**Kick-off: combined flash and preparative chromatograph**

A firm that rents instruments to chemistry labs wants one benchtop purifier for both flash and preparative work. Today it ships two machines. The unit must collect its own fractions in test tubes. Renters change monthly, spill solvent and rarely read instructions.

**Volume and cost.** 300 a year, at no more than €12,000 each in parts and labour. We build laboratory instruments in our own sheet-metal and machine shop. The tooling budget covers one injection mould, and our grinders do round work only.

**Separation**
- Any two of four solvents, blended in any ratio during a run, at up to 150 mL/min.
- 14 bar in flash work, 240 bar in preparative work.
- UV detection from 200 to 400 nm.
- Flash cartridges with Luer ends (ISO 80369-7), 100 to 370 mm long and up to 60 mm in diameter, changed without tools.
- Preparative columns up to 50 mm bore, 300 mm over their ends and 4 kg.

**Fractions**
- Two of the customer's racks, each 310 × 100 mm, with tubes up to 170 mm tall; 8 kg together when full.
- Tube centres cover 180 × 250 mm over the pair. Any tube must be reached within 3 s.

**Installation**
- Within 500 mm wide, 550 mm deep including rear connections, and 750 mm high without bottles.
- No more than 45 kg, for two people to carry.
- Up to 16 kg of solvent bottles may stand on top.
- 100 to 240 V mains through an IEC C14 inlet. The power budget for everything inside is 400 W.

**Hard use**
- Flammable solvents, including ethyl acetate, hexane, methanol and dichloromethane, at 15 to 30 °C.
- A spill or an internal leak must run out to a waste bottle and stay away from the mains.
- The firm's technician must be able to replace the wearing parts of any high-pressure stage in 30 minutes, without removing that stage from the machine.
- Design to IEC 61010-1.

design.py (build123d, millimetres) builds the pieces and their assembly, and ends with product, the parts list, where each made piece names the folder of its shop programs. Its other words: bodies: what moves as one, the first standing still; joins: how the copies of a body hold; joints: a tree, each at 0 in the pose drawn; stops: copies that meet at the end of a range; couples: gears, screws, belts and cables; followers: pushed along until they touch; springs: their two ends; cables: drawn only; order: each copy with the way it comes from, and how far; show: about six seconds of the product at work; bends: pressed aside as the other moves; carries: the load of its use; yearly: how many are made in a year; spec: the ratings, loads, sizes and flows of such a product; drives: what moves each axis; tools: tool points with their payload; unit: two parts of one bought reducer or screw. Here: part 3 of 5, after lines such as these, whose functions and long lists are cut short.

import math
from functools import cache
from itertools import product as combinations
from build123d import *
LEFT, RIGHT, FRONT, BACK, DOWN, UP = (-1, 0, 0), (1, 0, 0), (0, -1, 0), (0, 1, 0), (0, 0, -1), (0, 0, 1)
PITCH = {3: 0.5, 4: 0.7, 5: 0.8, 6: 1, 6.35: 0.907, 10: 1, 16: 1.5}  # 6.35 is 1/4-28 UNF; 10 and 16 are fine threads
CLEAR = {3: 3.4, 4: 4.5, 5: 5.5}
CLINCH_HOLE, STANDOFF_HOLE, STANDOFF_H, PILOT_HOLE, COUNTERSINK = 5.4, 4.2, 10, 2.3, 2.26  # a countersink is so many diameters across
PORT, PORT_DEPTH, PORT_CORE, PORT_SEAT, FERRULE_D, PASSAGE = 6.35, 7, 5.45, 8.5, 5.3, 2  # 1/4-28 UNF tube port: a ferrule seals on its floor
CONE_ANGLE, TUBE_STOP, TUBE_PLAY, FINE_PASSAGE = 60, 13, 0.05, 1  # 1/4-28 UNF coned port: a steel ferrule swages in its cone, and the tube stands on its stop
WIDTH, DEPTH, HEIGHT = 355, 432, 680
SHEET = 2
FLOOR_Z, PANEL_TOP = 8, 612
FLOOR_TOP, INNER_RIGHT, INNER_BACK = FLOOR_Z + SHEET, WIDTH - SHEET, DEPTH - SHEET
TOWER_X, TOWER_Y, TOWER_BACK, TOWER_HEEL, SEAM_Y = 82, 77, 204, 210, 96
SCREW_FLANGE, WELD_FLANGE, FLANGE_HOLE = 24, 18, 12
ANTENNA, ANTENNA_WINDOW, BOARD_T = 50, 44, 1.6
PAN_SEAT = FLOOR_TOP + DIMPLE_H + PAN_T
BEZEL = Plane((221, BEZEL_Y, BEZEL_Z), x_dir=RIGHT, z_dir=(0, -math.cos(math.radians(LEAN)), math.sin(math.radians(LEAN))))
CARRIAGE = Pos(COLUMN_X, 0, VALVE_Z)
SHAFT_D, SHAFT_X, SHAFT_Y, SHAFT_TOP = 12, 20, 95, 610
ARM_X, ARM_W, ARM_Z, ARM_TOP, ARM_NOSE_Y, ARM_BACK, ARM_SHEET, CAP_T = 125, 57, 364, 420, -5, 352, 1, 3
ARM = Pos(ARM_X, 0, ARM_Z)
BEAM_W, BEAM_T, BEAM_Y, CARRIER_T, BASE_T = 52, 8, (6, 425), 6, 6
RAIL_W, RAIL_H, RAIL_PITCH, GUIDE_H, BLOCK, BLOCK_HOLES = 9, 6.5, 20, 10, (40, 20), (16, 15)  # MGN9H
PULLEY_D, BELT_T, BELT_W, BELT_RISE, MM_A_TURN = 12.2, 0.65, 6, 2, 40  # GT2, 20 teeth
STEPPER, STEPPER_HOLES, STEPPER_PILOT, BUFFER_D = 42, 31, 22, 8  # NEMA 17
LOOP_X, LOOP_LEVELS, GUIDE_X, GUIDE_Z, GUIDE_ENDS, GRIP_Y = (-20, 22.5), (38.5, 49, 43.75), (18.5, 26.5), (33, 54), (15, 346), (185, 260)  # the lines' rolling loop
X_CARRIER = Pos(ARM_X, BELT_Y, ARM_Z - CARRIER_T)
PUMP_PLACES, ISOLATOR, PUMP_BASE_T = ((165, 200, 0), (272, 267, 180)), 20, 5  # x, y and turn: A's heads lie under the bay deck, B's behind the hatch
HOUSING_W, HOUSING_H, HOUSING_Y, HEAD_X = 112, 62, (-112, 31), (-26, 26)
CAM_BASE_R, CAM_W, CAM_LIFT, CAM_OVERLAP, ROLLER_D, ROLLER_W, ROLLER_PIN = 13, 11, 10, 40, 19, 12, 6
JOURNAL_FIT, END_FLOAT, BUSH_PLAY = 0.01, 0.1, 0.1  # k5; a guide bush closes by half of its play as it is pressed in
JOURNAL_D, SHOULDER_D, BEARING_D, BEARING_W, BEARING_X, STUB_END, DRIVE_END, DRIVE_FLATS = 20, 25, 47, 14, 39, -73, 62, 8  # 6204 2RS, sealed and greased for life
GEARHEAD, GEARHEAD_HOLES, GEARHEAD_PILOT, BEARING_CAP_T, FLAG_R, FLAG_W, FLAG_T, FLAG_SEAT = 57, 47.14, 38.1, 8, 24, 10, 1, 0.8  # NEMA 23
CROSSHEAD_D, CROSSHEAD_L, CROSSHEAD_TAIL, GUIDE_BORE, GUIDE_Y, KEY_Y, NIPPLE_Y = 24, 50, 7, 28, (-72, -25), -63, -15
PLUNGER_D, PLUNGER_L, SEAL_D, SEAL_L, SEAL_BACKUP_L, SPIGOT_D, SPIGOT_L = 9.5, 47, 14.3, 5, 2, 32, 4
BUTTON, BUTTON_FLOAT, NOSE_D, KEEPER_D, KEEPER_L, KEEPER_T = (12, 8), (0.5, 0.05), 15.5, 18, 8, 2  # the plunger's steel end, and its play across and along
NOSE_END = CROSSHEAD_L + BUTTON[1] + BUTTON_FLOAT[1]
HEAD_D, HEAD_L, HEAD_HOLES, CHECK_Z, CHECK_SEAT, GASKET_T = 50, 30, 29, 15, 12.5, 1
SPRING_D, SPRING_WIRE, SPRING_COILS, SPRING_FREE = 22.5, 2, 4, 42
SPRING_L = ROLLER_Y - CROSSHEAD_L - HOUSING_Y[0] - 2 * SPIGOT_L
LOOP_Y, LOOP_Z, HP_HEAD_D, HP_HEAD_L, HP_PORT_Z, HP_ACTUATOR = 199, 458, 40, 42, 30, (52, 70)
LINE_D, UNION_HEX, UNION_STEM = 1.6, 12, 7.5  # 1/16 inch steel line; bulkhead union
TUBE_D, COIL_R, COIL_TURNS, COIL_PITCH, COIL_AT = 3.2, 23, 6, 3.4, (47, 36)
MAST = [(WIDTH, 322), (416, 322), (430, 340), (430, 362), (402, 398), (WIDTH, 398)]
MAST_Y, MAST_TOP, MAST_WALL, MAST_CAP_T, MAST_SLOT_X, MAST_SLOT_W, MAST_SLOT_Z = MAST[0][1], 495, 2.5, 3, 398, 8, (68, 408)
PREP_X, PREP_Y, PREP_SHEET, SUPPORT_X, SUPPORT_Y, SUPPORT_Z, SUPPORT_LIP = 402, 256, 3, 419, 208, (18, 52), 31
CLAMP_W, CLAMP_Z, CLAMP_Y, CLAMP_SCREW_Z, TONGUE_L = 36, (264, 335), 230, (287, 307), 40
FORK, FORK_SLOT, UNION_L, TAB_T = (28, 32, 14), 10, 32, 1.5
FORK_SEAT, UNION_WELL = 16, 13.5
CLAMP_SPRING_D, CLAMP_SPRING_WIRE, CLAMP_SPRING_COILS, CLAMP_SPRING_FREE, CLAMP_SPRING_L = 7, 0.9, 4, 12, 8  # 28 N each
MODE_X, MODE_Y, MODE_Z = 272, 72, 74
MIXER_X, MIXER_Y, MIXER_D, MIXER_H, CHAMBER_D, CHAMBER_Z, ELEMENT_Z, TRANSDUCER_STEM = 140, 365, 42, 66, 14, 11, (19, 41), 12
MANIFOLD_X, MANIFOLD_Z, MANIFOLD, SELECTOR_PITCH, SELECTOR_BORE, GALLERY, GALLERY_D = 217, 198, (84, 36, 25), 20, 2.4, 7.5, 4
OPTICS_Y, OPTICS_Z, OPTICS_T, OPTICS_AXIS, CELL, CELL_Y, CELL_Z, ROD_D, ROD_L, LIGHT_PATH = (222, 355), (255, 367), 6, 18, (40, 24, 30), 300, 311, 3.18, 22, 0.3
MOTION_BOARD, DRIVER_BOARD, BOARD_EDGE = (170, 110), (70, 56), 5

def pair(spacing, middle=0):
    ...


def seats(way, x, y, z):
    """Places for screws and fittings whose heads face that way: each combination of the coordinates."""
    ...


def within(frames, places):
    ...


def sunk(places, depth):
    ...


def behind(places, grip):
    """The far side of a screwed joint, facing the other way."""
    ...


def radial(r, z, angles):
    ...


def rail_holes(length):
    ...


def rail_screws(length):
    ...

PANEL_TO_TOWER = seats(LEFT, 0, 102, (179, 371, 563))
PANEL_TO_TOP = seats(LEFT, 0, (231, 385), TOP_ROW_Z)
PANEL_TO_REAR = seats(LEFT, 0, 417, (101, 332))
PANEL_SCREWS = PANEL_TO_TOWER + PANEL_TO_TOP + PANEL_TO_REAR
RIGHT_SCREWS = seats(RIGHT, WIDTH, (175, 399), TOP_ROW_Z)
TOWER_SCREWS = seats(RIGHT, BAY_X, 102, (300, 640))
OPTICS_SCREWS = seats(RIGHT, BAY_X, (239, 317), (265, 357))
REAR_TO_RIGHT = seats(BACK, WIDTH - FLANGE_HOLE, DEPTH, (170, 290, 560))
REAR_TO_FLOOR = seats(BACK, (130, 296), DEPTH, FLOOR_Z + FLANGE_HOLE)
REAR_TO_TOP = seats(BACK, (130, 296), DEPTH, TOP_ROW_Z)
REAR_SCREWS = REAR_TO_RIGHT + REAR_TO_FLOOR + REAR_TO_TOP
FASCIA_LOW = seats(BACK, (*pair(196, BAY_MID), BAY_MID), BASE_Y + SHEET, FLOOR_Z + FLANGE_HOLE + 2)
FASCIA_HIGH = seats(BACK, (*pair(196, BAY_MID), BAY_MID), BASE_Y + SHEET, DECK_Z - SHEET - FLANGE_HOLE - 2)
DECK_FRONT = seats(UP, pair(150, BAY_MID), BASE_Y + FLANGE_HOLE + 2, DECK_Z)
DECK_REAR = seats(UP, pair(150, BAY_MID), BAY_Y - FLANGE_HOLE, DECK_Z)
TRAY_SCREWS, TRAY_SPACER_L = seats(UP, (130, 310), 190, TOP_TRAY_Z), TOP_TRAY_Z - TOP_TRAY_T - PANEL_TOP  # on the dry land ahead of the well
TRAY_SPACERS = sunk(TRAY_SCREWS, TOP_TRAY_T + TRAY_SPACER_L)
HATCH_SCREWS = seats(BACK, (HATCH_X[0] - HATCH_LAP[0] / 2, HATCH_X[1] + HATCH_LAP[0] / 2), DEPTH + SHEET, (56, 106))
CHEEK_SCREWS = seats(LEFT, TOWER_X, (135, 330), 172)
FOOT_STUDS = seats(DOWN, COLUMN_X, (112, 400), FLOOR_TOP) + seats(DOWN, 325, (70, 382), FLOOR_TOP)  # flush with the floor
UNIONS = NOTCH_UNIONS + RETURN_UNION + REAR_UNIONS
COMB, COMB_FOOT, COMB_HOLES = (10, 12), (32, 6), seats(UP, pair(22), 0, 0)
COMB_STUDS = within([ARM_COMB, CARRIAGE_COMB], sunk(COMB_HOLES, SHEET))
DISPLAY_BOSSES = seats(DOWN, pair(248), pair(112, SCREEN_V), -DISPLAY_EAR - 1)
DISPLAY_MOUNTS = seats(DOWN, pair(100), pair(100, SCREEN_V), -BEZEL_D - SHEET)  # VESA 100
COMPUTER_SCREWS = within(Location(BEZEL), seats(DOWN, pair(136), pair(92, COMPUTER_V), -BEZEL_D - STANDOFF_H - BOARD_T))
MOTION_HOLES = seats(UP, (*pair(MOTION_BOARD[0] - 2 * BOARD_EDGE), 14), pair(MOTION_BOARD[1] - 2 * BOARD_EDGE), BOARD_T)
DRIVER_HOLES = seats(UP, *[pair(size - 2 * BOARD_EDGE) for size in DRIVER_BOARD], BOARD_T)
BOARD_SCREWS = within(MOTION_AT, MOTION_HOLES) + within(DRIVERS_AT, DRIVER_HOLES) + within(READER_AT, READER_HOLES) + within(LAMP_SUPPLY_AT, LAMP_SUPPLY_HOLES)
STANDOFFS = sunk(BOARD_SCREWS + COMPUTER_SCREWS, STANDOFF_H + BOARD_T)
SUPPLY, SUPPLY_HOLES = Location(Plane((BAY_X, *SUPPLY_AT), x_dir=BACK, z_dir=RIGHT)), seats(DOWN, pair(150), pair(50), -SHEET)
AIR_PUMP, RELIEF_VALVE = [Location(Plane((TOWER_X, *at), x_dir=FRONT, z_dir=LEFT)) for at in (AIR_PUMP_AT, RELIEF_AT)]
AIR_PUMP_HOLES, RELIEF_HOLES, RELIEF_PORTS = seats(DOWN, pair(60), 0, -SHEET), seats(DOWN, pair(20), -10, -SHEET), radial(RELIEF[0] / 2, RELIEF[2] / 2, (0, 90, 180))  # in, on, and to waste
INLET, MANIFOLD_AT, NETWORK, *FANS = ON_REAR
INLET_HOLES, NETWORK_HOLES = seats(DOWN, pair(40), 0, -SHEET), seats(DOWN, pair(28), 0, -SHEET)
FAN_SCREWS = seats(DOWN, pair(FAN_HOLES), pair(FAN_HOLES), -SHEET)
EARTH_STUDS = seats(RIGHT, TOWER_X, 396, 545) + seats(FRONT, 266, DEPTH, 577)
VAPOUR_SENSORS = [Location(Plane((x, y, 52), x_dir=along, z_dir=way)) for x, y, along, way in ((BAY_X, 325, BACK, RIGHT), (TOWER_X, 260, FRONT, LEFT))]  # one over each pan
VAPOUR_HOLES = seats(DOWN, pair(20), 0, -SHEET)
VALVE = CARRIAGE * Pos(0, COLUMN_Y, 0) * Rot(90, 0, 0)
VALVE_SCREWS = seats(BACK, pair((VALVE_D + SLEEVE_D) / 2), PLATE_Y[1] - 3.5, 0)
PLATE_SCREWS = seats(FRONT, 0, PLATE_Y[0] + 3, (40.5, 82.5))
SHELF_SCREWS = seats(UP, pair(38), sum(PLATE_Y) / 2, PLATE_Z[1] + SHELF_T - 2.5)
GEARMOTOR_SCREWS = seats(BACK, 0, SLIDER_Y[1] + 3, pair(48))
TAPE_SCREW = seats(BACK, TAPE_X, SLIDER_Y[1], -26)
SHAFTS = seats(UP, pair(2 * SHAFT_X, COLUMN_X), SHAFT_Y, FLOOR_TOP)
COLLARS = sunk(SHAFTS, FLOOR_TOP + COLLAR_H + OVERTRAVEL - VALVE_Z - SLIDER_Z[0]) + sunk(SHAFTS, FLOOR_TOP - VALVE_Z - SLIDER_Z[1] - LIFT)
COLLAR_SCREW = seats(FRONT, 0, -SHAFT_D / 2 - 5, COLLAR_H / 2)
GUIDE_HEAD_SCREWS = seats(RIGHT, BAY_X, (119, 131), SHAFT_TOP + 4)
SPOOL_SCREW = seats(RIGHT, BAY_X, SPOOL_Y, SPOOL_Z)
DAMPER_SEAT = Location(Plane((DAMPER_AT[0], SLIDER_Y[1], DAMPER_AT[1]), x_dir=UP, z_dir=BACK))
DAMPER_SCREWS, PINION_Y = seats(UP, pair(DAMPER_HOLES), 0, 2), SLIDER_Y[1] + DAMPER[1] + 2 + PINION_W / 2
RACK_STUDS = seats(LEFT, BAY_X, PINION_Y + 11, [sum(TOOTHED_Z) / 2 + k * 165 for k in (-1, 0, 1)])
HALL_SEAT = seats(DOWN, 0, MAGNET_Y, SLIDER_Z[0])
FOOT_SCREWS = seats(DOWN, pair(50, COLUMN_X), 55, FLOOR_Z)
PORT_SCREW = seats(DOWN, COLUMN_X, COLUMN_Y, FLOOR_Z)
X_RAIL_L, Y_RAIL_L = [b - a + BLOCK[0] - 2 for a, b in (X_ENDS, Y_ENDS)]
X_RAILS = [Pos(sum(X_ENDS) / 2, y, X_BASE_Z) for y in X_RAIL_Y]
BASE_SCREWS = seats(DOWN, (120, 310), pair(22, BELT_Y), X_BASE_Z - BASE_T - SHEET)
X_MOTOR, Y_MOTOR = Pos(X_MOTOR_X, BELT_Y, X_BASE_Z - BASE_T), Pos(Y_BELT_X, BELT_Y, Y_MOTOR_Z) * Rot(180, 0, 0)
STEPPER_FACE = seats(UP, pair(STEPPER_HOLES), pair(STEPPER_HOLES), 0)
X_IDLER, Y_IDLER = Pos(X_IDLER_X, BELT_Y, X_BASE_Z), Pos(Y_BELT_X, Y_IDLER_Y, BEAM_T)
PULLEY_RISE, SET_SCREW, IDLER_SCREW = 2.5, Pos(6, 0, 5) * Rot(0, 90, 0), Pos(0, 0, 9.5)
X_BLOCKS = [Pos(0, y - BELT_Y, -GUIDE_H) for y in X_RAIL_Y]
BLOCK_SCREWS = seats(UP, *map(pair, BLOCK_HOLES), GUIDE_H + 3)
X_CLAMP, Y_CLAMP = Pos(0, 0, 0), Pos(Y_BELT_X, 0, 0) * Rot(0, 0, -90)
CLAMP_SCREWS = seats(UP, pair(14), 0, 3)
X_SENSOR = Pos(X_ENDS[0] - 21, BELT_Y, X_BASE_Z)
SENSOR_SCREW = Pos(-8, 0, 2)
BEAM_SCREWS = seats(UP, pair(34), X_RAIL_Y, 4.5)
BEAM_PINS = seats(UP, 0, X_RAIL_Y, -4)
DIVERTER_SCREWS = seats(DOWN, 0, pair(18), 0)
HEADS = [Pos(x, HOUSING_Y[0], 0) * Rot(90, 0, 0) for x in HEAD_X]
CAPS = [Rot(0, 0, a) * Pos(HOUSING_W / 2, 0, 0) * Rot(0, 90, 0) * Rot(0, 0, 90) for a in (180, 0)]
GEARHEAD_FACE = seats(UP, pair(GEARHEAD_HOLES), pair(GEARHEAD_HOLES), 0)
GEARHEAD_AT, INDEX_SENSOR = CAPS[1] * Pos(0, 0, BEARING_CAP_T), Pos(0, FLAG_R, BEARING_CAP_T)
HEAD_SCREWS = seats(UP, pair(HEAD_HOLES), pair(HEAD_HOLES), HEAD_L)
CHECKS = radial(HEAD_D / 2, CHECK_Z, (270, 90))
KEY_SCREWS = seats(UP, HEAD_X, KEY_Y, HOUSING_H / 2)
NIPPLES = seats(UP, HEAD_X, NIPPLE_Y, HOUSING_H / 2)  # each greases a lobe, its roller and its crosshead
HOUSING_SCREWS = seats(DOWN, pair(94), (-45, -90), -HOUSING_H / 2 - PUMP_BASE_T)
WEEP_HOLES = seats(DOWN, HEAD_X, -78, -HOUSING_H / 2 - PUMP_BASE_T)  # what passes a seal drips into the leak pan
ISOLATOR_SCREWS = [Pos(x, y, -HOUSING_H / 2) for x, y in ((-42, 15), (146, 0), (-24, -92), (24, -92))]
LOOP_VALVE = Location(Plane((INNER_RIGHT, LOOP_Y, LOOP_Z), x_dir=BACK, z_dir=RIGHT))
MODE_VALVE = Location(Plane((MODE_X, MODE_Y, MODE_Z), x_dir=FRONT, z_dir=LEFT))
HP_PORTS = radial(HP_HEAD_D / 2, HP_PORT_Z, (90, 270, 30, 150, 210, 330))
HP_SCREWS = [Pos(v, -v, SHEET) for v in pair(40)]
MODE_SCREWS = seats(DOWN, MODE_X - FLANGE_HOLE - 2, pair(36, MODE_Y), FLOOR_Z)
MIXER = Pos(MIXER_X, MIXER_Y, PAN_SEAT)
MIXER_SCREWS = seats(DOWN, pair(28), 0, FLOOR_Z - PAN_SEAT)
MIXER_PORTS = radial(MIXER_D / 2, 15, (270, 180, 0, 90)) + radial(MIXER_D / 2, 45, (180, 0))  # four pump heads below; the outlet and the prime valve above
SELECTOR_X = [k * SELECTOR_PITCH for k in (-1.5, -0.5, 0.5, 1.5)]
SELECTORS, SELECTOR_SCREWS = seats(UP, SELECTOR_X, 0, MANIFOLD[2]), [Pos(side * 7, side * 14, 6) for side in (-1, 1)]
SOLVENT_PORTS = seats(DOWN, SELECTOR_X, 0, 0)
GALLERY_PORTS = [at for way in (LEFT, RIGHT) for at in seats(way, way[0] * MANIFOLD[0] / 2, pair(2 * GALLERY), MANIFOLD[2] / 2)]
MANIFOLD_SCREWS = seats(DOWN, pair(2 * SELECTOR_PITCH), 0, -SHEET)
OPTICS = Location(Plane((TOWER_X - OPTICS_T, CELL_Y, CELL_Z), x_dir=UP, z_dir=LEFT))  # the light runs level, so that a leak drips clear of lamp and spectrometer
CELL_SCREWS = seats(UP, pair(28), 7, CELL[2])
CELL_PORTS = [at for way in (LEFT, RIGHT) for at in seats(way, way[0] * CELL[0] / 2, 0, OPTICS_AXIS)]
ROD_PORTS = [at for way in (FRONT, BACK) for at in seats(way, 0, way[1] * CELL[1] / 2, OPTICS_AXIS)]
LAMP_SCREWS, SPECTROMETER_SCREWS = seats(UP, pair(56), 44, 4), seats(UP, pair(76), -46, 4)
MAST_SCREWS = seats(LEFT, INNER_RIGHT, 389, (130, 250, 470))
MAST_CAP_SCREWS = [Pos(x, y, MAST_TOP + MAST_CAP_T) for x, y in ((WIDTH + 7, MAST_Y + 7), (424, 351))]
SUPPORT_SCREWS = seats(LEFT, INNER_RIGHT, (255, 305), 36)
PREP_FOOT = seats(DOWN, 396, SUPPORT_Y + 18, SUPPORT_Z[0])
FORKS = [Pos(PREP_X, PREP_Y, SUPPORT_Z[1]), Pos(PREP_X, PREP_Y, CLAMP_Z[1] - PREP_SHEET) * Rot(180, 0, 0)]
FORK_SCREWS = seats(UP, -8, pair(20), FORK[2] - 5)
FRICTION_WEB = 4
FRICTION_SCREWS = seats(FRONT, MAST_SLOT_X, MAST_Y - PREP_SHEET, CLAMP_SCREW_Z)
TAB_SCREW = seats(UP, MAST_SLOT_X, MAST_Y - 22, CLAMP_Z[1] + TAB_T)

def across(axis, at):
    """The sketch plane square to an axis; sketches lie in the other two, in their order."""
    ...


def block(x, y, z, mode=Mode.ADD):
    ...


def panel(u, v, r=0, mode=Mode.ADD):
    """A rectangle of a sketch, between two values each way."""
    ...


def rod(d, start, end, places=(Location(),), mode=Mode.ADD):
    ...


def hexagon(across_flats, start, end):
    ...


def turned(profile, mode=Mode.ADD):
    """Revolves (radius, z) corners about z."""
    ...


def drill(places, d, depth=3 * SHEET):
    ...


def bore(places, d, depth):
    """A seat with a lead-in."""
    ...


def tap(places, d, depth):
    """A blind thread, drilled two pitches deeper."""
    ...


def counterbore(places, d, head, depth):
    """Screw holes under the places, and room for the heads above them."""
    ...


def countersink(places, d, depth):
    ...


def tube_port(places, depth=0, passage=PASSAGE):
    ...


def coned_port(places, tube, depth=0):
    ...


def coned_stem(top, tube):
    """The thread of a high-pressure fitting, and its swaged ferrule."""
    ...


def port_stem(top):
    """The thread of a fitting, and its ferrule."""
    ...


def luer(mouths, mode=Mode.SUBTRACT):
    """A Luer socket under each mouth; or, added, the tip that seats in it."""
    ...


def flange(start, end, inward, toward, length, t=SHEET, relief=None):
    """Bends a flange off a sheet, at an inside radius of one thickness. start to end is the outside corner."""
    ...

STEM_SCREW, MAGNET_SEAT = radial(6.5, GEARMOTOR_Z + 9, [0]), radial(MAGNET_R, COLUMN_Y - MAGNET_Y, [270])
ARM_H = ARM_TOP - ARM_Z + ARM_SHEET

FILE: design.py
def make_arm_cap():
    with BuildPart() as cap:
        with BuildSketch() as face:
            panel(pair(ARM_W), (0, ARM_H + 0.5), 2)
        extrude(face.sketch, -CAP_T)
        with BuildSketch(Plane.XY.offset(-CAP_T)) as spigot:
            panel(pair(ARM_W - 2 * ARM_SHEET - 0.3), (2, ARM_H - 2), 2)
        extrude(spigot.sketch, -3.5)
        with BuildSketch() as label:
            panel(pair(ARM_W - 6), (3, ARM_H - 2.5), 1.5)
        extrude(label.sketch, -0.4, mode=Mode.SUBTRACT)
    return cap.part


def make_rail(length):
    with BuildPart() as rail:
        with BuildSketch(Plane.YZ) as section:
            panel(pair(RAIL_W), (0, RAIL_H))
            with Locations(*[(y, 4.2) for y in pair(RAIL_W)]):
                Rectangle(1.6, 1.6, mode=Mode.SUBTRACT)
        extrude(section.sketch, length / 2, both=True)
        counterbore(seats(UP, rail_holes(length), 0, RAIL_H - 3.5), 3, 6, RAIL_H)
    return rail.part


def make_guide_block():
    with BuildPart() as slide:
        with BuildSketch(Plane.YZ) as section:
            panel(pair(BLOCK[1]), (2, GUIDE_H))
            panel(pair(RAIL_W + 0.1), (0, RAIL_H + 0.05), mode=Mode.SUBTRACT)
            with Locations(*[(y, 4.2) for y in pair(RAIL_W)]):
                Rectangle(1.5, 1.5)
        extrude(section.sketch, BLOCK[0] / 2, both=True)
        drill(sunk(BLOCK_SCREWS, 3), 3, 4)
    return slide.part


def make_stepper(length):
    with BuildPart() as motor:
        with BuildSketch() as section:
            Rectangle(STEPPER, STEPPER)
            chamfer(section.vertices(), 4)
        extrude(section.sketch, -length)
        rod(STEPPER_PILOT, 0, 2)
        block((-STEPPER / 2 - 5, 0), pair(16), (-length, 8 - length))  # socket
        drill([Pos(0, 0, 2)], 5.1, 26)
        drill(STEPPER_FACE, 3, 5)
    return motor.part


def make_stepper_shaft():
    with BuildPart() as shaft:
        rod(5, -23, 15)
        block((2, 3), pair(6), (PULLEY_RISE, 15), Mode.SUBTRACT)
    return shaft.part


def make_pulley():
    """Its free end has no flange, so that it enters the endless belt from the side; the idler guides the belt."""
    r = PULLEY_D / 2
    with BuildPart() as pulley:
        turned([(2.5, PULLEY_RISE), (8, PULLEY_RISE), (8, 7.5), (r, 7.5), (r, 14.8), (r - 0.5, 15.3), (2.5, 15.3)])
        drill(sunk([SET_SCREW], -2), 3, 7)
    return pulley.part


def make_idler_wheel():
    r = PULLEY_D / 2
    with BuildPart() as wheel:
        turned([(3.05, 0.75), (9, 0.75), (9, 1.5), (r, 1.5), (r, 8.5), (9, 8.5), (9, 9.25), (3.05, 9.25)])
    return wheel.part


def make_idler_hub():
    with BuildPart() as hub:
        turned([(1.55, 0), (3, 0), (3, 9.5), (1.55, 9.5)])
    return hub.part


def make_belt(centres):
    with BuildPart() as belt:
        with BuildSketch(Plane.XY.offset(BELT_RISE)) as loop, Locations((-centres / 2, 0)):
            SlotCenterToCenter(centres, PULLEY_D + 2 * BELT_T)
            SlotCenterToCenter(centres, PULLEY_D, mode=Mode.SUBTRACT)
        extrude(loop.sketch, BELT_W)
    return belt.part


def make_slot_sensor():
    with BuildPart() as sensor:
        block(pair(5), pair(9), (0, 8))
        block((-12, 0), pair(7), (0, 2))
        block(pair(6), pair(3), (2.5, 8), Mode.SUBTRACT)
        drill([SENSOR_SCREW], 3.2, 2)
    return sensor.part


def make_buffer():
    with BuildPart() as buffer:
        rod(BUFFER_D, 0, 9)
        rod(3, -5, 0)
    return buffer.part


DIVERTER_Y = (12, 28)
DIVERTER_PORTS = seats(FRONT, LOOP_X[0], DIVERTER_Y[0], [z - BEAM_T - GUIDE_H for z in LOOP_LEVELS[:2]])


def make_diverter():
    """Its ports stand behind the nozzle and to the left, which leaves the lines' loop room at the arm's nose."""
    with BuildPart() as valve:
        block((-12, 4.4), (-13, DIVERTER_Y[1]), (CARRIER_T, CARRIER_T + 11))
        block((LOOP_X[0] - 6, -12), DIVERTER_Y, (CARRIER_T, GUIDE_Z[1] - BEAM_T - GUIDE_H))
        rod(15.6, CARRIER_T + 11, CARRIER_T + 28, [Pos(-3.8, sum(DIVERTER_Y) / 2, 0)])
        tube_port(DIVERTER_PORTS)
        drill(sunk(DIVERTER_SCREWS, CARRIER_T), 3, 5)
        drill(behind([Location()], -CARRIER_T), PORT, PORT_DEPTH)
    return valve.part


NOZZLE_D, NOZZLE_L, NOZZLE_THREAD = 8, 34, PORT_DEPTH  # its end seals on the floor of the port


def make_nozzle():
    with BuildPart() as nozzle:
        bore = 1.3
        turned([(bore, NOZZLE_THREAD), (PORT / 2, NOZZLE_THREAD), (PORT / 2, -2.5), (NOZZLE_D / 2, -3.5), (NOZZLE_D / 2, -NOZZLE_L + 10), (bore + 0.8, -NOZZLE_L), (bore, -NOZZLE_L)])
    return nozzle.part


# Pumps
def make_pump_housing():
    with BuildPart() as housing:
        block(pair(HOUSING_W), HOUSING_Y, pair(HOUSING_H))
        bore(CAPS, BEARING_D, HOUSING_W)
        drill(HEADS, CROSSHEAD_D + 1, -HOUSING_Y[0] - 12)
        drill(HEADS, GUIDE_BORE, GUIDE_Y[1] - HOUSING_Y[0])
        bore(HEADS, SPIGOT_D, 2 * SPIGOT_L)
        tap(within(HEADS, sunk(HEAD_SCREWS, HEAD_L)) + within(CAPS, GEARHEAD_FACE) + sunk(HOUSING_SCREWS, PUMP_BASE_T), 5, 12)
        drill(KEY_SCREWS, 5, HOUSING_H / 2)
        drill(NIPPLES, 6, HOUSING_H / 2)
        drill(WEEP_HOLES, CLEAR[5], HOUSING_H / 2)
    return housing.part


def cam_lift(angle):
    """A plunger's travel and its rate a radian, from the start of delivery. It delivers at one speed, and hands over to its twin on ramps that add up to that speed."""
    angle, delivery, rate = angle % 360, 180 + CAM_OVERLAP, CAM_LIFT / 180
    if angle > delivery:  # refill
        phase = math.pi * (angle - delivery) / (360 - delivery)
        return CAM_LIFT * (1 + math.cos(phase)) / 2, -CAM_LIFT * math.sin(phase) * 90 / (360 - delivery)
    rising, falling = min(angle, CAM_OVERLAP), max(angle - 180, 0)
    return rate * (angle - rising + (rising**2 - falling**2) / (2 * CAM_OVERLAP)), math.degrees(rate * (rising - falling) / CAM_OVERLAP)


def cam_point(angle):
    """Where the roller touches the lobe; at half lift it stands on -y."""
    lift, rate = cam_lift(angle)
    reach = CAM_BASE_R + ROLLER_D / 2 + lift
    return (Vector(reach, 0) - Vector(reach, -rate).normalized() * ROLLER_D / 2).rotate(Axis.Z, angle - 180 - CAM_OVERLAP / 2)


def make_camshaft():
    with BuildPart() as shaft:
        stub, shoulder, journal, seat = 8, SHOULDER_D / 2, (JOURNAL_D + JOURNAL_FIT) / 2, BEARING_X + BEARING_W
        turned([(0, STUB_END - FLAG_SEAT), (stub, STUB_END - FLAG_SEAT), (stub, -seat - 2), (journal - 1, -seat - 2), (journal, -seat - 1), (journal, -BEARING_X), (shoulder, -BEARING_X),
                (shoulder, BEARING_X), (journal, BEARING_X), (journal, DRIVE_END - 1), (journal - 1, DRIVE_END), (0, DRIVE_END)])
        for x, turn in zip(HEAD_X, (0, 180)):
            with BuildSketch(Plane.XY.offset(x)) as lobe:  # milled to size before it is hardened, for want of a cam grinder
                with BuildLine():
                    Spline([cam_point(angle).rotate(Axis.Z, turn) for angle in range(0, 360, 5)], periodic=True)
                make_face()
            extrude(lobe.sketch, CAM_W / 2, both=True)
        block(pair(DRIVE_FLATS + 0.05), pair(2 * JOURNAL_D), (seat + 1, DRIVE_END), Mode.SUBTRACT)
        block(pair(JOURNAL_D), pair(FLAG_W + 0.2), (STUB_END - FLAG_SEAT, STUB_END), Mode.SUBTRACT)
        tap(behind([Location()], -STUB_END), 4, 8)
    return shaft.part


def make_bearing_cap():
    with BuildPart() as cap:
        with BuildSketch() as face:
            RectangleRounded(GEARHEAD + 3, GEARHEAD + 3, 4)
        extrude(face.sketch, BEARING_CAP_T)
        rod(BEARING_D - 0.05, BEARING_X + BEARING_W + END_FLOAT - HOUSING_W / 2, 0)
        bore([Pos(0, 0, BEARING_CAP_T)], GEARHEAD_PILOT + 0.05, 2 * BEARING_CAP_T)
        drill(sunk(GEARHEAD_FACE, -BEARING_CAP_T), CLEAR[5], BEARING_CAP_T)
        tap(sunk([INDEX_SENSOR * SENSOR_SCREW], 2), 3, 5)
    return cap.part


def make_crosshead():
    r, nose, tail = CROSSHEAD_D / 2, NOSE_D / 2 + 0.025, -CROSSHEAD_TAIL
    with BuildPart() as crosshead:
        turned([(0, tail), (r - 0.5, tail), (r, tail + 0.5), (r, CROSSHEAD_L - 0.5), (r - 0.5, CROSSHEAD_L), (nose, CROSSHEAD_L), (nose, NOSE_END - 0.5), (nose - 0.5, NOSE_END), (0, NOSE_END)])
        drill([Pos(0, 0, NOSE_END)], BUTTON[0] + BUTTON_FLOAT[0], NOSE_END - CROSSHEAD_L)
        block(pair(ROLLER_W + 0.2), pair(2 * CROSSHEAD_D), (tail, ROLLER_D / 2 + 1.5), Mode.SUBTRACT)
        drill(radial(r, 0, [0]), ROLLER_PIN, CROSSHEAD_D)
        with BuildSketch(Plane.XZ.offset(-r)) as keyway, Locations((0, CROSSHEAD_L)):
            SlotCenterToCenter(44, 5.1, rotation=90)
        extrude(keyway.sketch, 2.5, mode=Mode.SUBTRACT)
    return crosshead.part


def make_plunger():
    with BuildPart() as plunger:
        rod(BUTTON[0], 0, BUTTON[1])
        rod(PLUNGER_D, 0, PLUNGER_L)
    return plunger.part


def make_plunger_keeper():
    """Draws the plunger back but lets it float sideways, so that only the seal and its backup guide it."""
    r, inside, hole, low = KEEPER_D / 2, NOSE_D / 2, (PLUNGER_D + 2 * BUTTON_FLOAT[0]) / 2, KEEPER_T - KEEPER_L
    with BuildPart() as keeper:
        turned([(hole, 0), (inside, 0), (inside, low), (r, low), (r, KEEPER_T - 0.5), (r - 0.5, KEEPER_T), (hole, KEEPER_T)])
    return keeper.part


def make_nipple():
    with BuildPart() as nipple:
        hexagon(7, 0, 3)
        turned([(0, -5.5), (3, -5.5), (3, 3), (2, 5), (3.25, 7), (2, 9.5), (0, 9.5)])
    return nipple.part


def make_guide_bush():
    outside, inside, length = GUIDE_BORE / 2 + 0.03, (CROSSHEAD_D + BUSH_PLAY) / 2, GUIDE_Y[1] - GUIDE_Y[0]
    with BuildPart() as bush:
        turned([(inside, 0), (outside - 0.5, 0), (outside, 0.5), (outside, length), (inside + 0.5, length), (inside, length - 0.5)])
        drill(radial(outside, GUIDE_Y[1] - KEY_Y, [90]), 6, GUIDE_BORE / 4)  # for the key screw
    return bush.part


def make_return_spring():
    with BuildPart() as spring:
        rod(SPRING_D, 0, SPRING_L)
        rod(SPRING_D - 2 * SPRING_WIRE, 0, SPRING_L, mode=Mode.SUBTRACT)
    return spring.part


def make_backup_ring():
    """Stands clear of the plunger, and carries the seal's plastic backup."""
    r, bore = SPIGOT_D / 2 - 0.05, PLUNGER_D / 2 + 0.5
    with BuildPart() as ring:
        turned([(bore, 0), (r - 0.5, 0), (r, 0.5), (r, SPIGOT_L), (bore, SPIGOT_L)])
    return ring.part


def make_plunger_seal():
    """A U-ring whose two lips are sprung against plunger and head."""
    inside, outside, length, lip, spread = PLUNGER_D / 2, SEAL_D / 2, SEAL_L - 0.3, 0.6, 0.15
    with BuildPart() as seal:
        turned([(inside + 0.1, 0), (outside - 0.1, 0), (outside - 0.1, 1.5), (outside + spread, length), (outside + spread - lip, length), (outside - 0.1 - lip, 1.5),
                (inside + 0.1 + lip, 1.5), (inside - spread + lip, length), (inside - spread, length), (inside + 0.1, 1.5)])
    return seal.part


def make_pump_head():
    r, spigot = HEAD_D / 2, SPIGOT_D / 2 - 0.025
    with BuildPart() as head:
        turned([(0, -SPIGOT_L), (spigot - 0.5, -SPIGOT_L), (spigot, 0.5 - SPIGOT_L), (spigot, 0), (r, 0), (r, HEAD_L - 0.5), (r - 0.5, HEAD_L), (0, HEAD_L)])
        mouth = behind([Location()], SPIGOT_L)
        bore(mouth, SEAL_D, SEAL_L + SEAL_BACKUP_L)
        drill(mouth, PLUNGER_D + 0.5, 24)
        drill(HEAD_SCREWS, CLEAR[5], HEAD_L)
        tap(CHECKS, 10, CHECK_SEAT - 2 * PITCH[10])
        drill(CHECKS, 3, r)
    return head.part


def make_index_flag():
    with BuildPart() as flag:
        block(pair(FLAG_W), (-8, FLAG_R + 0.5), (-FLAG_T, 0))
        flange(*[(x, FLAG_R + 0.5, -FLAG_T) for x in pair(5)], FRONT, UP, 6, FLAG_T, relief=3)
        drill([Location()], CLEAR[4])
    return flag.part


def make_pump_base():
    with BuildPart() as base:
        with BuildSketch(across("z", -HOUSING_H / 2 - PUMP_BASE_T)) as plan:
            Polygon((-HOUSING_W / 2, -105), (HOUSING_W / 2, -105), (160, -14), (160, 14), (HOUSING_W / 2, HOUSING_Y[1]), (-HOUSING_W / 2, HOUSING_Y[1]), align=None)
            fillet(plan.vertices(), 5)
        extrude(plan.sketch, PUMP_BASE_T, dir=UP)
        drill(HOUSING_SCREWS + WEEP_HOLES, CLEAR[5], PUMP_BASE_T)
        countersink(ISOLATOR_SCREWS, 5, PUMP_BASE_T)
    return base.part


def make_pump_motor():
    with BuildPart() as motor:
        with BuildSketch() as face:
            RectangleRounded(GEARHEAD, GEARHEAD, 4)
        extrude(face.sketch, 6)
        turned([(0, -1.6), (GEARHEAD_PILOT / 2, -1.6), (GEARHEAD_PILOT / 2, 0), (26, 0), (26, 42), (28.5, 42), (28.5, 106), (20, 106), (20, 120), (0, 120)])
        drill(sunk(GEARHEAD_FACE, -6), CLEAR[5], 6)
        rod(14.1, -1.6, 30, mode=Mode.SUBTRACT)
    return motor.part


def make_pump_motor_shaft():
    with BuildPart() as shaft:
        rod(14, -9.5, 29.9)
        for side in (-1, 1):
            block(pair(16), (side * DRIVE_FLATS / 2, side * 8), (-9.5, -1.7), Mode.SUBTRACT)
    return shaft.part


def make_ring(bore, outside, length):
    with BuildPart() as ring:
        rod(outside, 0, length)
        if bore:
            rod(bore, 0, length, mode=Mode.SUBTRACT)
    return ring.part


def make_check_valve(tube):
    with BuildPart() as valve:
        rod(10, -10, 1)
        rod(8.8, GASKET_T - CHECK_SEAT, 0)  # squeezes its gasket on the port's flat floor
        hexagon(12, 1, 9)
        rod(9, 9, 14)
        drill([Pos(0, 0, 14)], tube + TUBE_PLAY, 8)
        drill([Pos(0, 0, 14)], LINE_D, 30)
    return valve.part


def make_isolator():
    with BuildPart() as isolator:
        rod(ISOLATOR, -ISOLATOR, 0)
        drill([Location(), *behind([Location()], ISOLATOR)], 5, 7)
    return isolator.part


# Valves, mixer and detector
def make_hp_valve(tubes, needle_port=False):
    size, length = HP_ACTUATOR
    with BuildPart() as valve:
        with BuildSketch() as section:
            RectangleRounded(size, size, 3)
        extrude(section.sketch, -length)
        r = HP_HEAD_D / 2
        turned([(0, 0), (r, 0), (r, 6), (r - 3, 7), (r - 3, 19), (r, 20), (r, HP_HEAD_L - 1), (r - 1, HP_HEAD_L), (0, HP_HEAD_L)])
        for port, tube in zip(HP_PORTS, tubes):
            coned_port([port], tube)
        if needle_port:
            tube_port([Pos(0, 0, HP_HEAD_L)])
        drill(sunk(HP_SCREWS, SHEET), 4, 8)
        rod(24.1, 8, 20, mode=Mode.SUBTRACT)
        rod(8.1, -length, 8, mode=Mode.SUBTRACT)
    return valve.part


def make_hp_rotor():
    with BuildPart() as rotor:
        rod(24, 8.05, 19.95)
        rod(8, -HP_ACTUATOR[1], 8.05)
    return rotor.part


def make_fill_port():
    with BuildPart() as port:
        port_stem(0.5)
        hexagon(14, 0.5, 18)
        luer([Pos(0, 0, 18)])
        drill([Pos(0, 0, 18)], 1, 30)
    return port.part


def make_valve_bracket():
    low, span = PAN_SEAT, pair(HP_ACTUATOR[0] + 4, MODE_Y)
    with BuildPart() as bracket:
        block((MODE_X - SHEET, MODE_X), span, (low, MODE_Z + 28))
        flange(*[(MODE_X, y, low) for y in span], UP, LEFT, SCREW_FLANGE + 2)
        drill(sunk([MODE_VALVE], -SHEET), HP_HEAD_D + 1)
        drill(within(MODE_VALVE, HP_SCREWS), CLEAR[4])
        drill(sunk(MODE_SCREWS, PAN_SEAT - FLOOR_Z), CLINCH_HOLE)
    return bracket.part


def make_mixer():
    """The four heads' flows meet at the bottom, and rise through the mixing element, which stands on a step."""
    r, top = MIXER_D / 2, [Pos(0, 0, MIXER_H)]
    with BuildPart() as mixer:
        turned([(0, 0), (r - 0.5, 0), (r, 0.5), (r, MIXER_H - 0.5), (r - 0.5, MIXER_H), (0, MIXER_H)])
        tap(top, 16, 13)
        drill(top, CHAMBER_D, MIXER_H - ELEMENT_Z[0])
        drill(top, CHAMBER_D - 1, MIXER_H - CHAMBER_Z)
        coned_port(MIXER_PORTS, LINE_D, r)
        tap(sunk(MIXER_SCREWS, PAN_SEAT - FLOOR_Z), 4, 7)
    return mixer.part


def make_mixing_element():
    """A stack of crossed grids, whose three legs stand under the transducer; its ways are drawn as straight holes."""
    with BuildPart() as element:
        rod(CHAMBER_D + 0.04, *ELEMENT_Z)
        with PolarLocations(5.6, 3, 30):
            rod(2, ELEMENT_Z[1], MIXER_H - TRANSDUCER_STEM - END_FLOAT)
        with PolarLocations(4, 6):
            rod(3.4, *ELEMENT_Z, mode=Mode.SUBTRACT)
        rod(3.4, *ELEMENT_Z, mode=Mode.SUBTRACT)
    return element.part


def make_transducer():
    with BuildPart() as transducer:
        rod(16, -TRANSDUCER_STEM, 0)
        hexagon(22, 0, 8)
        rod(20, 8, 34)
    return transducer.part


def make_prime_valve():
    with BuildPart() as valve:
        coned_stem(3, LINE_D)
        hexagon(14, 3, 13)
        rod(19, 13, 42)
    return valve.part


def make_manifold():
    """Four solvents come in from behind; each selector shuts its own off, or opens it to the gallery of pump A or of pump B."""
    length, height, depth = MANIFOLD
    with BuildPart() as manifold:
        block(pair(length), pair(height), (0, depth))
        tube_port(SOLVENT_PORTS, depth)
        tube_port(GALLERY_PORTS, length / 2, GALLERY_D)
        drill(seats(UP, SELECTOR_X, pair(2 * GALLERY), depth), SELECTOR_BORE, depth / 2)
        tap(within(SELECTORS, sunk(SELECTOR_SCREWS, 6)), 3, 7)
        tap(sunk(MANIFOLD_SCREWS, SHEET), 4, 9)
    return manifold.part


def make_selector():
    with BuildPart() as valve:
        block(pair(SELECTOR_PITCH - 0.5), pair(34), (0, 6))
        rod(12.7, 6, 34, seats(UP, 0, pair(2 * GALLERY + 1), 0))
        drill(SELECTOR_SCREWS, CLEAR[3], 6)
    return valve.part


def make_optics_plate():
    with BuildPart() as plate:
        with BuildSketch(across("x", TOWER_X - OPTICS_T)) as plan:
            panel(OPTICS_Y, OPTICS_Z, 4)
        extrude(plan.sketch, OPTICS_T, dir=RIGHT)
        drill(OPTICS_SCREWS, 4, 2 * OPTICS_T)
        drill(within(OPTICS, CELL_SCREWS + LAMP_SCREWS + SPECTROMETER_SCREWS), 3, CELL[2] + OPTICS_T)
    return plate.part


QUARTZ_RODS = [Location(Plane((0, side * LIGHT_PATH / 2, OPTICS_AXIS), z_dir=(0, side, 0))) for side in (-1, 1)]


def make_flow_cell():
    """The rods seat on the web between their two flat-bottomed bores, whose thickness is the light path; the flow's passage cuts the window in it."""
    with BuildPart() as cell:
        block(pair(CELL[0]), pair(CELL[1]), (0, CELL[2]))
        tube_port(ROD_PORTS, (CELL[1] - LIGHT_PATH) / 2, TUBE_D)
        tube_port(CELL_PORTS, CELL[0] / 2)
        drill(CELL_SCREWS, CLEAR[3], CELL[2])
    return cell.part


def make_optic(width, span, height, screws):
    """The lamp house or the spectrometer, on a flange."""
    with BuildPart() as unit:
        block(pair(width), span, (0, height))
        block(pair(width + 22), pair(14, screws[0].position.Y), (0, 4))
        drill(screws, CLEAR[3], 4)
    return unit.part

# Prep column holder
def mast_section():
    with BuildSketch(across("z", FLOOR_Z)) as section:
        Polygon(*MAST, align=None)
        fillet(section.vertices().filter_by(lambda v: v.X > WIDTH + 1), 6)
        offset(amount=-MAST_WALL, mode=Mode.SUBTRACT)
        panel((WIDTH, WIDTH + 7), pair(14, MAST_SCREWS[0].position.Y))  # rib for the wall's screws
        with Locations(*[(at.position.X, at.position.Y) for at in MAST_CAP_SCREWS]):
            Rectangle(10, 10)
    return section.sketch


def make_mast():
    with BuildPart() as mast:
        extrude(mast_section(), MAST_TOP - FLOOR_Z)
        with BuildSketch(across("y", MAST_Y)) as slot, Locations((MAST_SLOT_X, sum(MAST_SLOT_Z) / 2)):
            SlotOverall(MAST_SLOT_Z[1] - MAST_SLOT_Z[0], MAST_SLOT_W, rotation=90)
        extrude(slot.sketch, MAST_WALL, dir=BACK, mode=Mode.SUBTRACT)
        drill(MAST_SCREWS, 4, SHEET + 7)
        tap(sunk(MAST_CAP_SCREWS, MAST_CAP_T), 3, 7)
    return mast.part


def make_mast_cap():
    with BuildPart() as cap:
        with BuildSketch(across("z", MAST_TOP)) as plan:
            Polygon(*MAST, align=None)
            fillet(plan.vertices().filter_by(lambda v: v.X > WIDTH + 1), 6)
        extrude(plan.sketch, MAST_CAP_T)
        countersink(MAST_CAP_SCREWS, 3, MAST_CAP_T)
    return cap.part


def column_slot():
    with Locations((PREP_X + 20, PREP_Y)):
        SlotCenterToCenter(40, FORK_SLOT, mode=Mode.SUBTRACT)


def make_prep_support():
    t, (low, top), rear = PREP_SHEET, SUPPORT_Z, MAST_Y - 4
    with BuildPart() as support:
        with BuildSketch(across("z", top - t)) as plan:
            panel((WIDTH, SUPPORT_X), (SUPPORT_Y, rear))
            column_slot()
        extrude(plan.sketch, t)
        flange((WIDTH, SUPPORT_Y, top), (SUPPORT_X, SUPPORT_Y, top), BACK, DOWN, top - low, t)
        flange((WIDTH, SUPPORT_Y, low), (SUPPORT_X, SUPPORT_Y, low), UP, BACK, SUPPORT_LIP, t)
        flange((WIDTH, SUPPORT_Y + SUPPORT_LIP + 5, top), (WIDTH, rear, top), RIGHT, DOWN, 26, t)
        drill(SUPPORT_SCREWS, 4)
        drill(PREP_FOOT, 6, t)
        drill(within(FORKS[0], FORK_SCREWS), 3, FORK[2])
    return support.part


def make_prep_slider():
    t, (low, top), span = PREP_SHEET, CLAMP_Z, pair(CLAMP_W, MAST_SLOT_X)
    with BuildPart() as slider:
        with BuildSketch(across("z", top - t)) as plan:
            panel(span, (CLAMP_Y, MAST_Y))
            column_slot()
            with Locations((PREP_X, PREP_Y)):  # the union's hexagon drops in
                Circle(UNION_WELL / 2, mode=Mode.SUBTRACT)
        extrude(plan.sketch, t)
        flange(*[(x, MAST_Y, top) for x in span], FRONT, DOWN, top - low, t)
        drill(FRICTION_SCREWS, CLEAR[4])
        drill(within(FORKS[1], FORK_SCREWS) + TAB_SCREW, 3, FORK[2])
    return slider.part


def make_friction_pad():
    """Runs inside the mast; its groove holds the two springs, and their lock nuts by the flats."""
    inside, middle = MAST_Y + MAST_WALL, sum(CLAMP_SCREW_Z) / 2
    with BuildPart() as pad:
        with BuildSketch(across("y", inside)) as face:
            panel(pair(20, MAST_SLOT_X), pair(TONGUE_L + 8, middle), 3)
        extrude(face.sketch, FRICTION_WEB + CLAMP_SPRING_L + 4, dir=BACK)
        with BuildSketch(across("y", inside)) as tongue, Locations((MAST_SLOT_X, middle)):
            SlotOverall(TONGUE_L, MAST_SLOT_W - 0.2, rotation=90)
        extrude(tongue.sketch, MAST_WALL - 0.3, dir=FRONT)
        with BuildSketch(across("y", inside + FRICTION_WEB)) as groove, Locations((MAST_SLOT_X, middle)):
            SlotOverall(TONGUE_L, 7.2, rotation=90)
        extrude(groove.sketch, CLAMP_SPRING_L + 4, dir=BACK, mode=Mode.SUBTRACT)
        drill(FRICTION_SCREWS, CLEAR[4], 20)
    return pad.part


def make_clamp_spring():
    return make_ring(CLAMP_SPRING_D - 2 * CLAMP_SPRING_WIRE, CLAMP_SPRING_D, CLAMP_SPRING_L)


def make_column_fork():
    with BuildPart() as fork:
        with BuildSketch() as plan:
            RectangleRounded(*FORK[:2], 2)
            with Locations((20, 0)):
                SlotCenterToCenter(40, FORK_SLOT, mode=Mode.SUBTRACT)
        extrude(plan.sketch, FORK[2])
        with Locations((0, 0, FORK[2])):  # centres the column's end fitting and keeps it from sliding out
            Cone(0, FORK_SEAT / 2, FORK_SEAT / 2, align=(Align.CENTER, Align.CENTER, Align.MAX), mode=Mode.SUBTRACT)
        counterbore(FORK_SCREWS, 3, 6, FORK[2])
    return fork.part


def make_finger_tab():
    t, low, rear, span = TAB_T, CLAMP_Z[1], MAST_Y - 8, pair(18, MAST_SLOT_X)
    with BuildPart() as tab:
        block(span, (rear - t, rear), (low, low + 22))
        flange(*[(x, rear, low) for x in span], UP, FRONT, 20, t)
        flange(*[(x, rear, low + 22) for x in span], DOWN, FRONT, 10, t)
        drill(TAB_SCREW, CLEAR[3], t)
    return tab.part


def make_foot():
    with BuildPart() as foot:
        turned([(2, 0), (12, 0), (10.5, FLOOR_Z), (2, FLOOR_Z)])
    return foot.part


def make_prep_foot():
    with BuildPart() as foot:
        turned([(0, -8), (3, -8), (3, 0), (18, 0), (16.5, SUPPORT_Z[0]), (0, SUPPORT_Z[0])])
    return foot.part


def make_column_union():
    """Stands in for the prep column, and hangs in the clamp by its hexagon."""
    with BuildPart() as union:
        hexagon(11, -PREP_SHEET, 6)
        rod(FORK_SLOT - 0.4, -24, 0)
        rod(6, -UNION_L, 10)
        drill([Pos(0, 0, 10)], 1.7, 2 * UNION_L)
    return union.part


STYLUS_OUT = 12


def make_stylus_holder():
    with BuildPart() as holder:
        block((0, 3), pair(16), (0, 60))
        block((0, STYLUS_OUT), pair(5), (8, 58))
        rod(14, 8, 66, [Pos(STYLUS_OUT, 0, 0)])
        drill([Pos(STYLUS_OUT, 0, 66)], 8.1, 55)
        drill([Pos(STYLUS_OUT, 0, 66)], 4.5, 60)
    return holder.part


def make_stylus():
    with BuildPart() as stylus:
        turned([(0, -11), (1, -11), (2, -4), (2, 0), (4, 0), (4, 118), (2.8, 120), (2.8, 123), (4.2, 124), (4.2, 128), (0, 128)])
    return stylus.part


# Electrics
def make_board(size, holes):
    with BuildPart() as board:
        with BuildSketch() as outline:
            Rectangle(*size)
        extrude(outline.sketch, BOARD_T)
        if holes:
            drill(holes, 3.2, BOARD_T)
    return board.part


def make_motion_board():
    return make_board(MOTION_BOARD, MOTION_HOLES)


def make_pump_driver():
    return make_board(DRIVER_BOARD, DRIVER_HOLES)


def make_tag_antenna():
    return make_board((ANTENNA, ANTENNA), [])


def make_module(size, holes, parts):
    """A bought board, with the room that its parts take."""
    with BuildPart() as module:
        add(make_board(size, holes))
        block(pair(parts[0]), pair(parts[1]), (BOARD_T, BOARD_T + parts[2]))
    return module.part


def make_unit(size, holes, thread):
    """A bought, cased unit that is screwed on from behind."""
    with BuildPart() as unit:
        with BuildSketch() as outline:
            RectangleRounded(*size[:2], 2)
        extrude(outline.sketch, size[2])
        drill(sunk(holes, SHEET), thread, 7)
    return unit.part


def make_socket(size, holes, mouth):
    with BuildPart() as socket:
        block(pair(size[0]), pair(size[1]), (0, size[2]))
        block(pair(size[0] + 18), pair(10), (0, 6))
        block(pair(mouth[0]), pair(mouth[1]), (0, 15), Mode.SUBTRACT)
        drill(sunk(holes, SHEET), 3, 6)
    return socket.part


def make_fan():
    with BuildPart() as fan:
        with BuildSketch() as frame:
            RectangleRounded(80, 80, 4)
            Circle(38, mode=Mode.SUBTRACT)
            Circle(16)
            with PolarLocations(27, 7):
                Rectangle(25, 3, rotation=20)
        extrude(frame.sketch, 25)
        drill(sunk(FAN_SCREWS, SHEET), 4, 8)
    return fan.part


# Standard parts
HEAD_SIZES = {"ISO4762": {3: (5.5, 3), 4: (7, 4), 5: (8.5, 5)}, "ISO7380": {3: (5.7, 1.65), 4: (7.6, 2.2), 5: (9.5, 2.75)}, "ISO7045": {3: (5.6, 2.4), 4: (8, 3.1)}, "TAPPING": {2.9: (5.5, 2.4)}}


@cache
def make_standard(name):
    kind, size = name.split()
    d, *rest = [float(v) for v in size.lstrip("M").split("x")]
    length, r = rest[0] if rest else 0, d / 2
    shank = [(0, -length), (r - 0.3, -length), (r, 0.3 - length)]
    with BuildPart() as part:
        if kind in HEAD_SIZES:
            head, height = HEAD_SIZES[kind][d]
            crown = [(head / 2, height - 0.3), (head / 2 - 0.3, height)] if kind == "ISO4762" else [(head / 2, 0.3 * height), (0.4 * head, 0.75 * height), (0.25 * head, height)]
            turned([*shank, (r, 0), (head / 2, 0), *crown, (0, height)])
            with BuildSketch(Plane.XY.offset(height)) as drive:
                if kind in ("ISO4762", "ISO7380"):
                    RegularPolygon(0.33 * d, 6, major_radius=False)
                else:
                    Rectangle(d, 0.2 * d)
                    Rectangle(0.2 * d, d)
            extrude(drive.sketch, -0.55 * height, mode=Mode.SUBTRACT)
        elif kind == "ISO10642":
            turned([*shank, (r, -0.62 * d), (1.12 * d, 0), (0, 0)])
        elif kind == "ISO4026":
            turned([*shank, (r, 0), (0, 0)])
        elif kind in ("ISO2338", "STUD", "MAGNET"):
            rod(d, 0, length)
        else:
            height = {"CLINCH": 2, "STANDOFF": length, "ISO4035": r, "ISO4032": 3.2, "ISO10511": 5, "NYLON": 0.8}[kind]
            if kind == "CLINCH":
                rod(7.9, 0, height)
                rod(CLINCH_HOLE, -0.9, 0)
            elif kind.startswith("ISO"):
                hexagon({4: 7, 5: 8, 10: 16}[d], 0, height)
            else:
                rod(STANDOFF_HOLE if kind == "STANDOFF" else 9, 0, height)
            rod(d + 0.3 * (kind == "NYLON"), -1, height, mode=Mode.SUBTRACT)
    return part.part


def nuts(screws, grip=2 * SHEET):
    return "CLINCH M4", behind(screws, grip)


# Screws in the pumps, the pulleys and the valve stem go in with medium thread locker
STANDARD = {
    "Floor nut": nuts(REAR_TO_FLOOR),
    "Right wall nut": nuts(REAR_TO_RIGHT),
    "Bay wall nut": nuts(DECK_REAR),
    "Deck rail nut": nuts(DECK_FRONT),
    "Tower nut": nuts(PANEL_TO_TOWER + TOWER_SCREWS),
    "Top deck nut": ("CLINCH M4", behind(PANEL_TO_TOP + RIGHT_SCREWS + REAR_TO_TOP, 2 * SHEET) + behind(TRAY_SPACERS, SHEET)),
    "Rear panel nut": nuts(PANEL_TO_REAR + HATCH_SCREWS),
    "Valve bracket nut": nuts(MODE_SCREWS, PAN_SEAT - FLOOR_Z + SHEET),
    "Standoff": ("STANDOFF M3x10", STANDOFFS),
    "Earth stud": ("STUD M4x10", EARTH_STUDS),
    "Earth nut": ("ISO4032 M4", sunk(EARTH_STUDS, -SHEET - 0.5)),
    "Comb stud": ("STUD M4x12", COMB_STUDS),
    "Comb nut": ("ISO4032 M4", sunk(COMB_STUDS, -SHEET - COMB_FOOT[1])),
    "Rack stud": ("STUD M4x12", RACK_STUDS),
    "Rack nut": ("ISO4032 M4", sunk(RACK_STUDS, -SHEET - 4)),
    "Union nut": ("ISO4035 M10x1", behind(UNIONS, SHEET)),
    "Foot stud": ("STUD M4x8", FOOT_STUDS),
    "Left panel screw": ("ISO7045 M4x8", PANEL_SCREWS),
    "Right wall screw": ("ISO7045 M4x8", RIGHT_SCREWS),
    "Rear panel screw": ("ISO7045 M4x8", REAR_SCREWS),
    "Hatch screw": ("ISO7045 M4x8", HATCH_SCREWS),
    "Sealing washer": ("NYLON M4", TRAY_SCREWS),
    "Top tray screw": ("ISO7045 M4x8", sunk(TRAY_SCREWS, -0.8)),
    "Deck screw": ("ISO7380 M4x8", DECK_FRONT + DECK_REAR),
    "Tower screw": ("ISO7380 M4x8", TOWER_SCREWS),
    "Fascia screw": ("ISO7380 M4x8", FASCIA_LOW + FASCIA_HIGH),
    "Cheek screw": ("ISO7380 M4x8", CHEEK_SCREWS),
    "Optics plate screw": ("ISO7045 M4x8", OPTICS_SCREWS),
    "Optics screw": ("ISO4762 M3x8", within(OPTICS, LAMP_SCREWS + SPECTROMETER_SCREWS)),
    "Flow cell screw": ("ISO4762 M3x35", within(OPTICS, CELL_SCREWS)),
    "Spacer screw": ("ISO7045 M4x8", within(Location(BEZEL), DISPLAY_MOUNTS)),
    "Display screw": ("TAPPING 2.9x9.5", within(Location(BEZEL), DISPLAY_BOSSES)),
    "Board screw": ("ISO7045 M3x6", BOARD_SCREWS),
    "Computer screw": ("ISO7380 M3x6", COMPUTER_SCREWS),
    "Supply screw": ("ISO7380 M4x6", within(SUPPLY, SUPPLY_HOLES)),
    "Relief valve screw": ("ISO7380 M3x8", within(RELIEF_VALVE, RELIEF_HOLES)),
    "Vapour sensor screw": ("ISO7380 M3x8", within(VAPOUR_SENSORS, VAPOUR_HOLES)),
    "Air pump screw": ("ISO7380 M4x8", within(AIR_PUMP, AIR_PUMP_HOLES)),
    "Socket screw": ("ISO7045 M3x8", within(INLET, INLET_HOLES) + within(NETWORK, NETWORK_HOLES)),
    "Fan screw": ("ISO7045 M4x8", within(FANS, FAN_SCREWS)),
    "Manifold screw": ("ISO7045 M4x10", within(MANIFOLD_AT, MANIFOLD_SCREWS)),
    "Selector screw": ("ISO4762 M3x12", within(within(MANIFOLD_AT, SELECTORS), SELECTOR_SCREWS)),
    "Loop valve screw": ("ISO7380 M4x8", within(LOOP_VALVE, HP_SCREWS)),
    "Mode valve screw": ("ISO7380 M4x8", within(MODE_VALVE, HP_SCREWS)),
    "Valve bracket screw": ("ISO7380 M4x14", MODE_SCREWS),
    "Mixer screw": ("ISO7380 M4x14", within(MIXER, MIXER_SCREWS)),
    "Column foot screw": ("TAPPING 2.9x13", FOOT_SCREWS),
    "Column port screw": ("ISO7380 M4x8", PORT_SCREW),
    "Shaft foot screw": ("ISO7380 M5x12", behind(SHAFTS, SHEET)),
    "Shaft head screw": ("ISO4762 M5x20", sunk(SHAFTS, FLOOR_TOP - SHAFT_TOP - 12)),
    "Collar set screw": ("ISO4026 M4x5", within(COLLARS, COLLAR_SCREW)),
    "Guide head screw": ("ISO7380 M4x10", GUIDE_HEAD_SCREWS),
    "Spool screw": ("ISO7380 M4x8", SPOOL_SCREW),
    "Tape screw": ("ISO7380 M3x6", within(CARRIAGE, TAPE_SCREW)),
    "Gearmotor screw": ("ISO4762 M3x8", within(CARRIAGE, GEARMOTOR_SCREWS)),
    "Damper screw": ("ISO4762 M3x8", within(CARRIAGE * DAMPER_SEAT, DAMPER_SCREWS)),
    "Hall switch nut": ("ISO4035 M5", within(CARRIAGE, HALL_SEAT)),
    "Home magnet": ("MAGNET 5x2", within(VALVE, MAGNET_SEAT)),
    "Stem set screw": ("ISO4026 M3x4", within(VALVE, STEM_SCREW)),
    "Valve body screw": ("ISO4762 M3x12", within(CARRIAGE, VALVE_SCREWS)),
    "Carriage plate screw": ("ISO4762 M3x12", within(CARRIAGE, PLATE_SCREWS)),
    "Shelf screw": ("ISO4762 M3x12", within(CARRIAGE, SHELF_SCREWS)),
    "Collector base screw": ("ISO4762 M4x8", BASE_SCREWS),
    "X rail screw": ("ISO4762 M3x8", within(X_RAILS, rail_screws(X_RAIL_L))),
    "X motor screw": ("ISO4762 M3x10", within(X_MOTOR, sunk(STEPPER_FACE, -BASE_T))),
    "X set screw": ("ISO4026 M3x4", [X_MOTOR * SET_SCREW]),
    "X idler screw": ("ISO4762 M3x16", [X_IDLER * IDLER_SCREW]),
    "X sensor screw": ("ISO7380 M3x6", [X_SENSOR * SENSOR_SCREW]),
    "X block screw": ("ISO4762 M3x6", within(within(X_CARRIER, X_BLOCKS), BLOCK_SCREWS)),
    "X clamp screw": ("TAPPING 2.9x9.5", within(X_CARRIER * X_CLAMP, CLAMP_SCREWS)),
    "Beam pin": ("ISO2338 3x10", within(ARM, BEAM_PINS)),
    "Beam screw": ("ISO7380 M4x10", within(ARM, BEAM_SCREWS)),
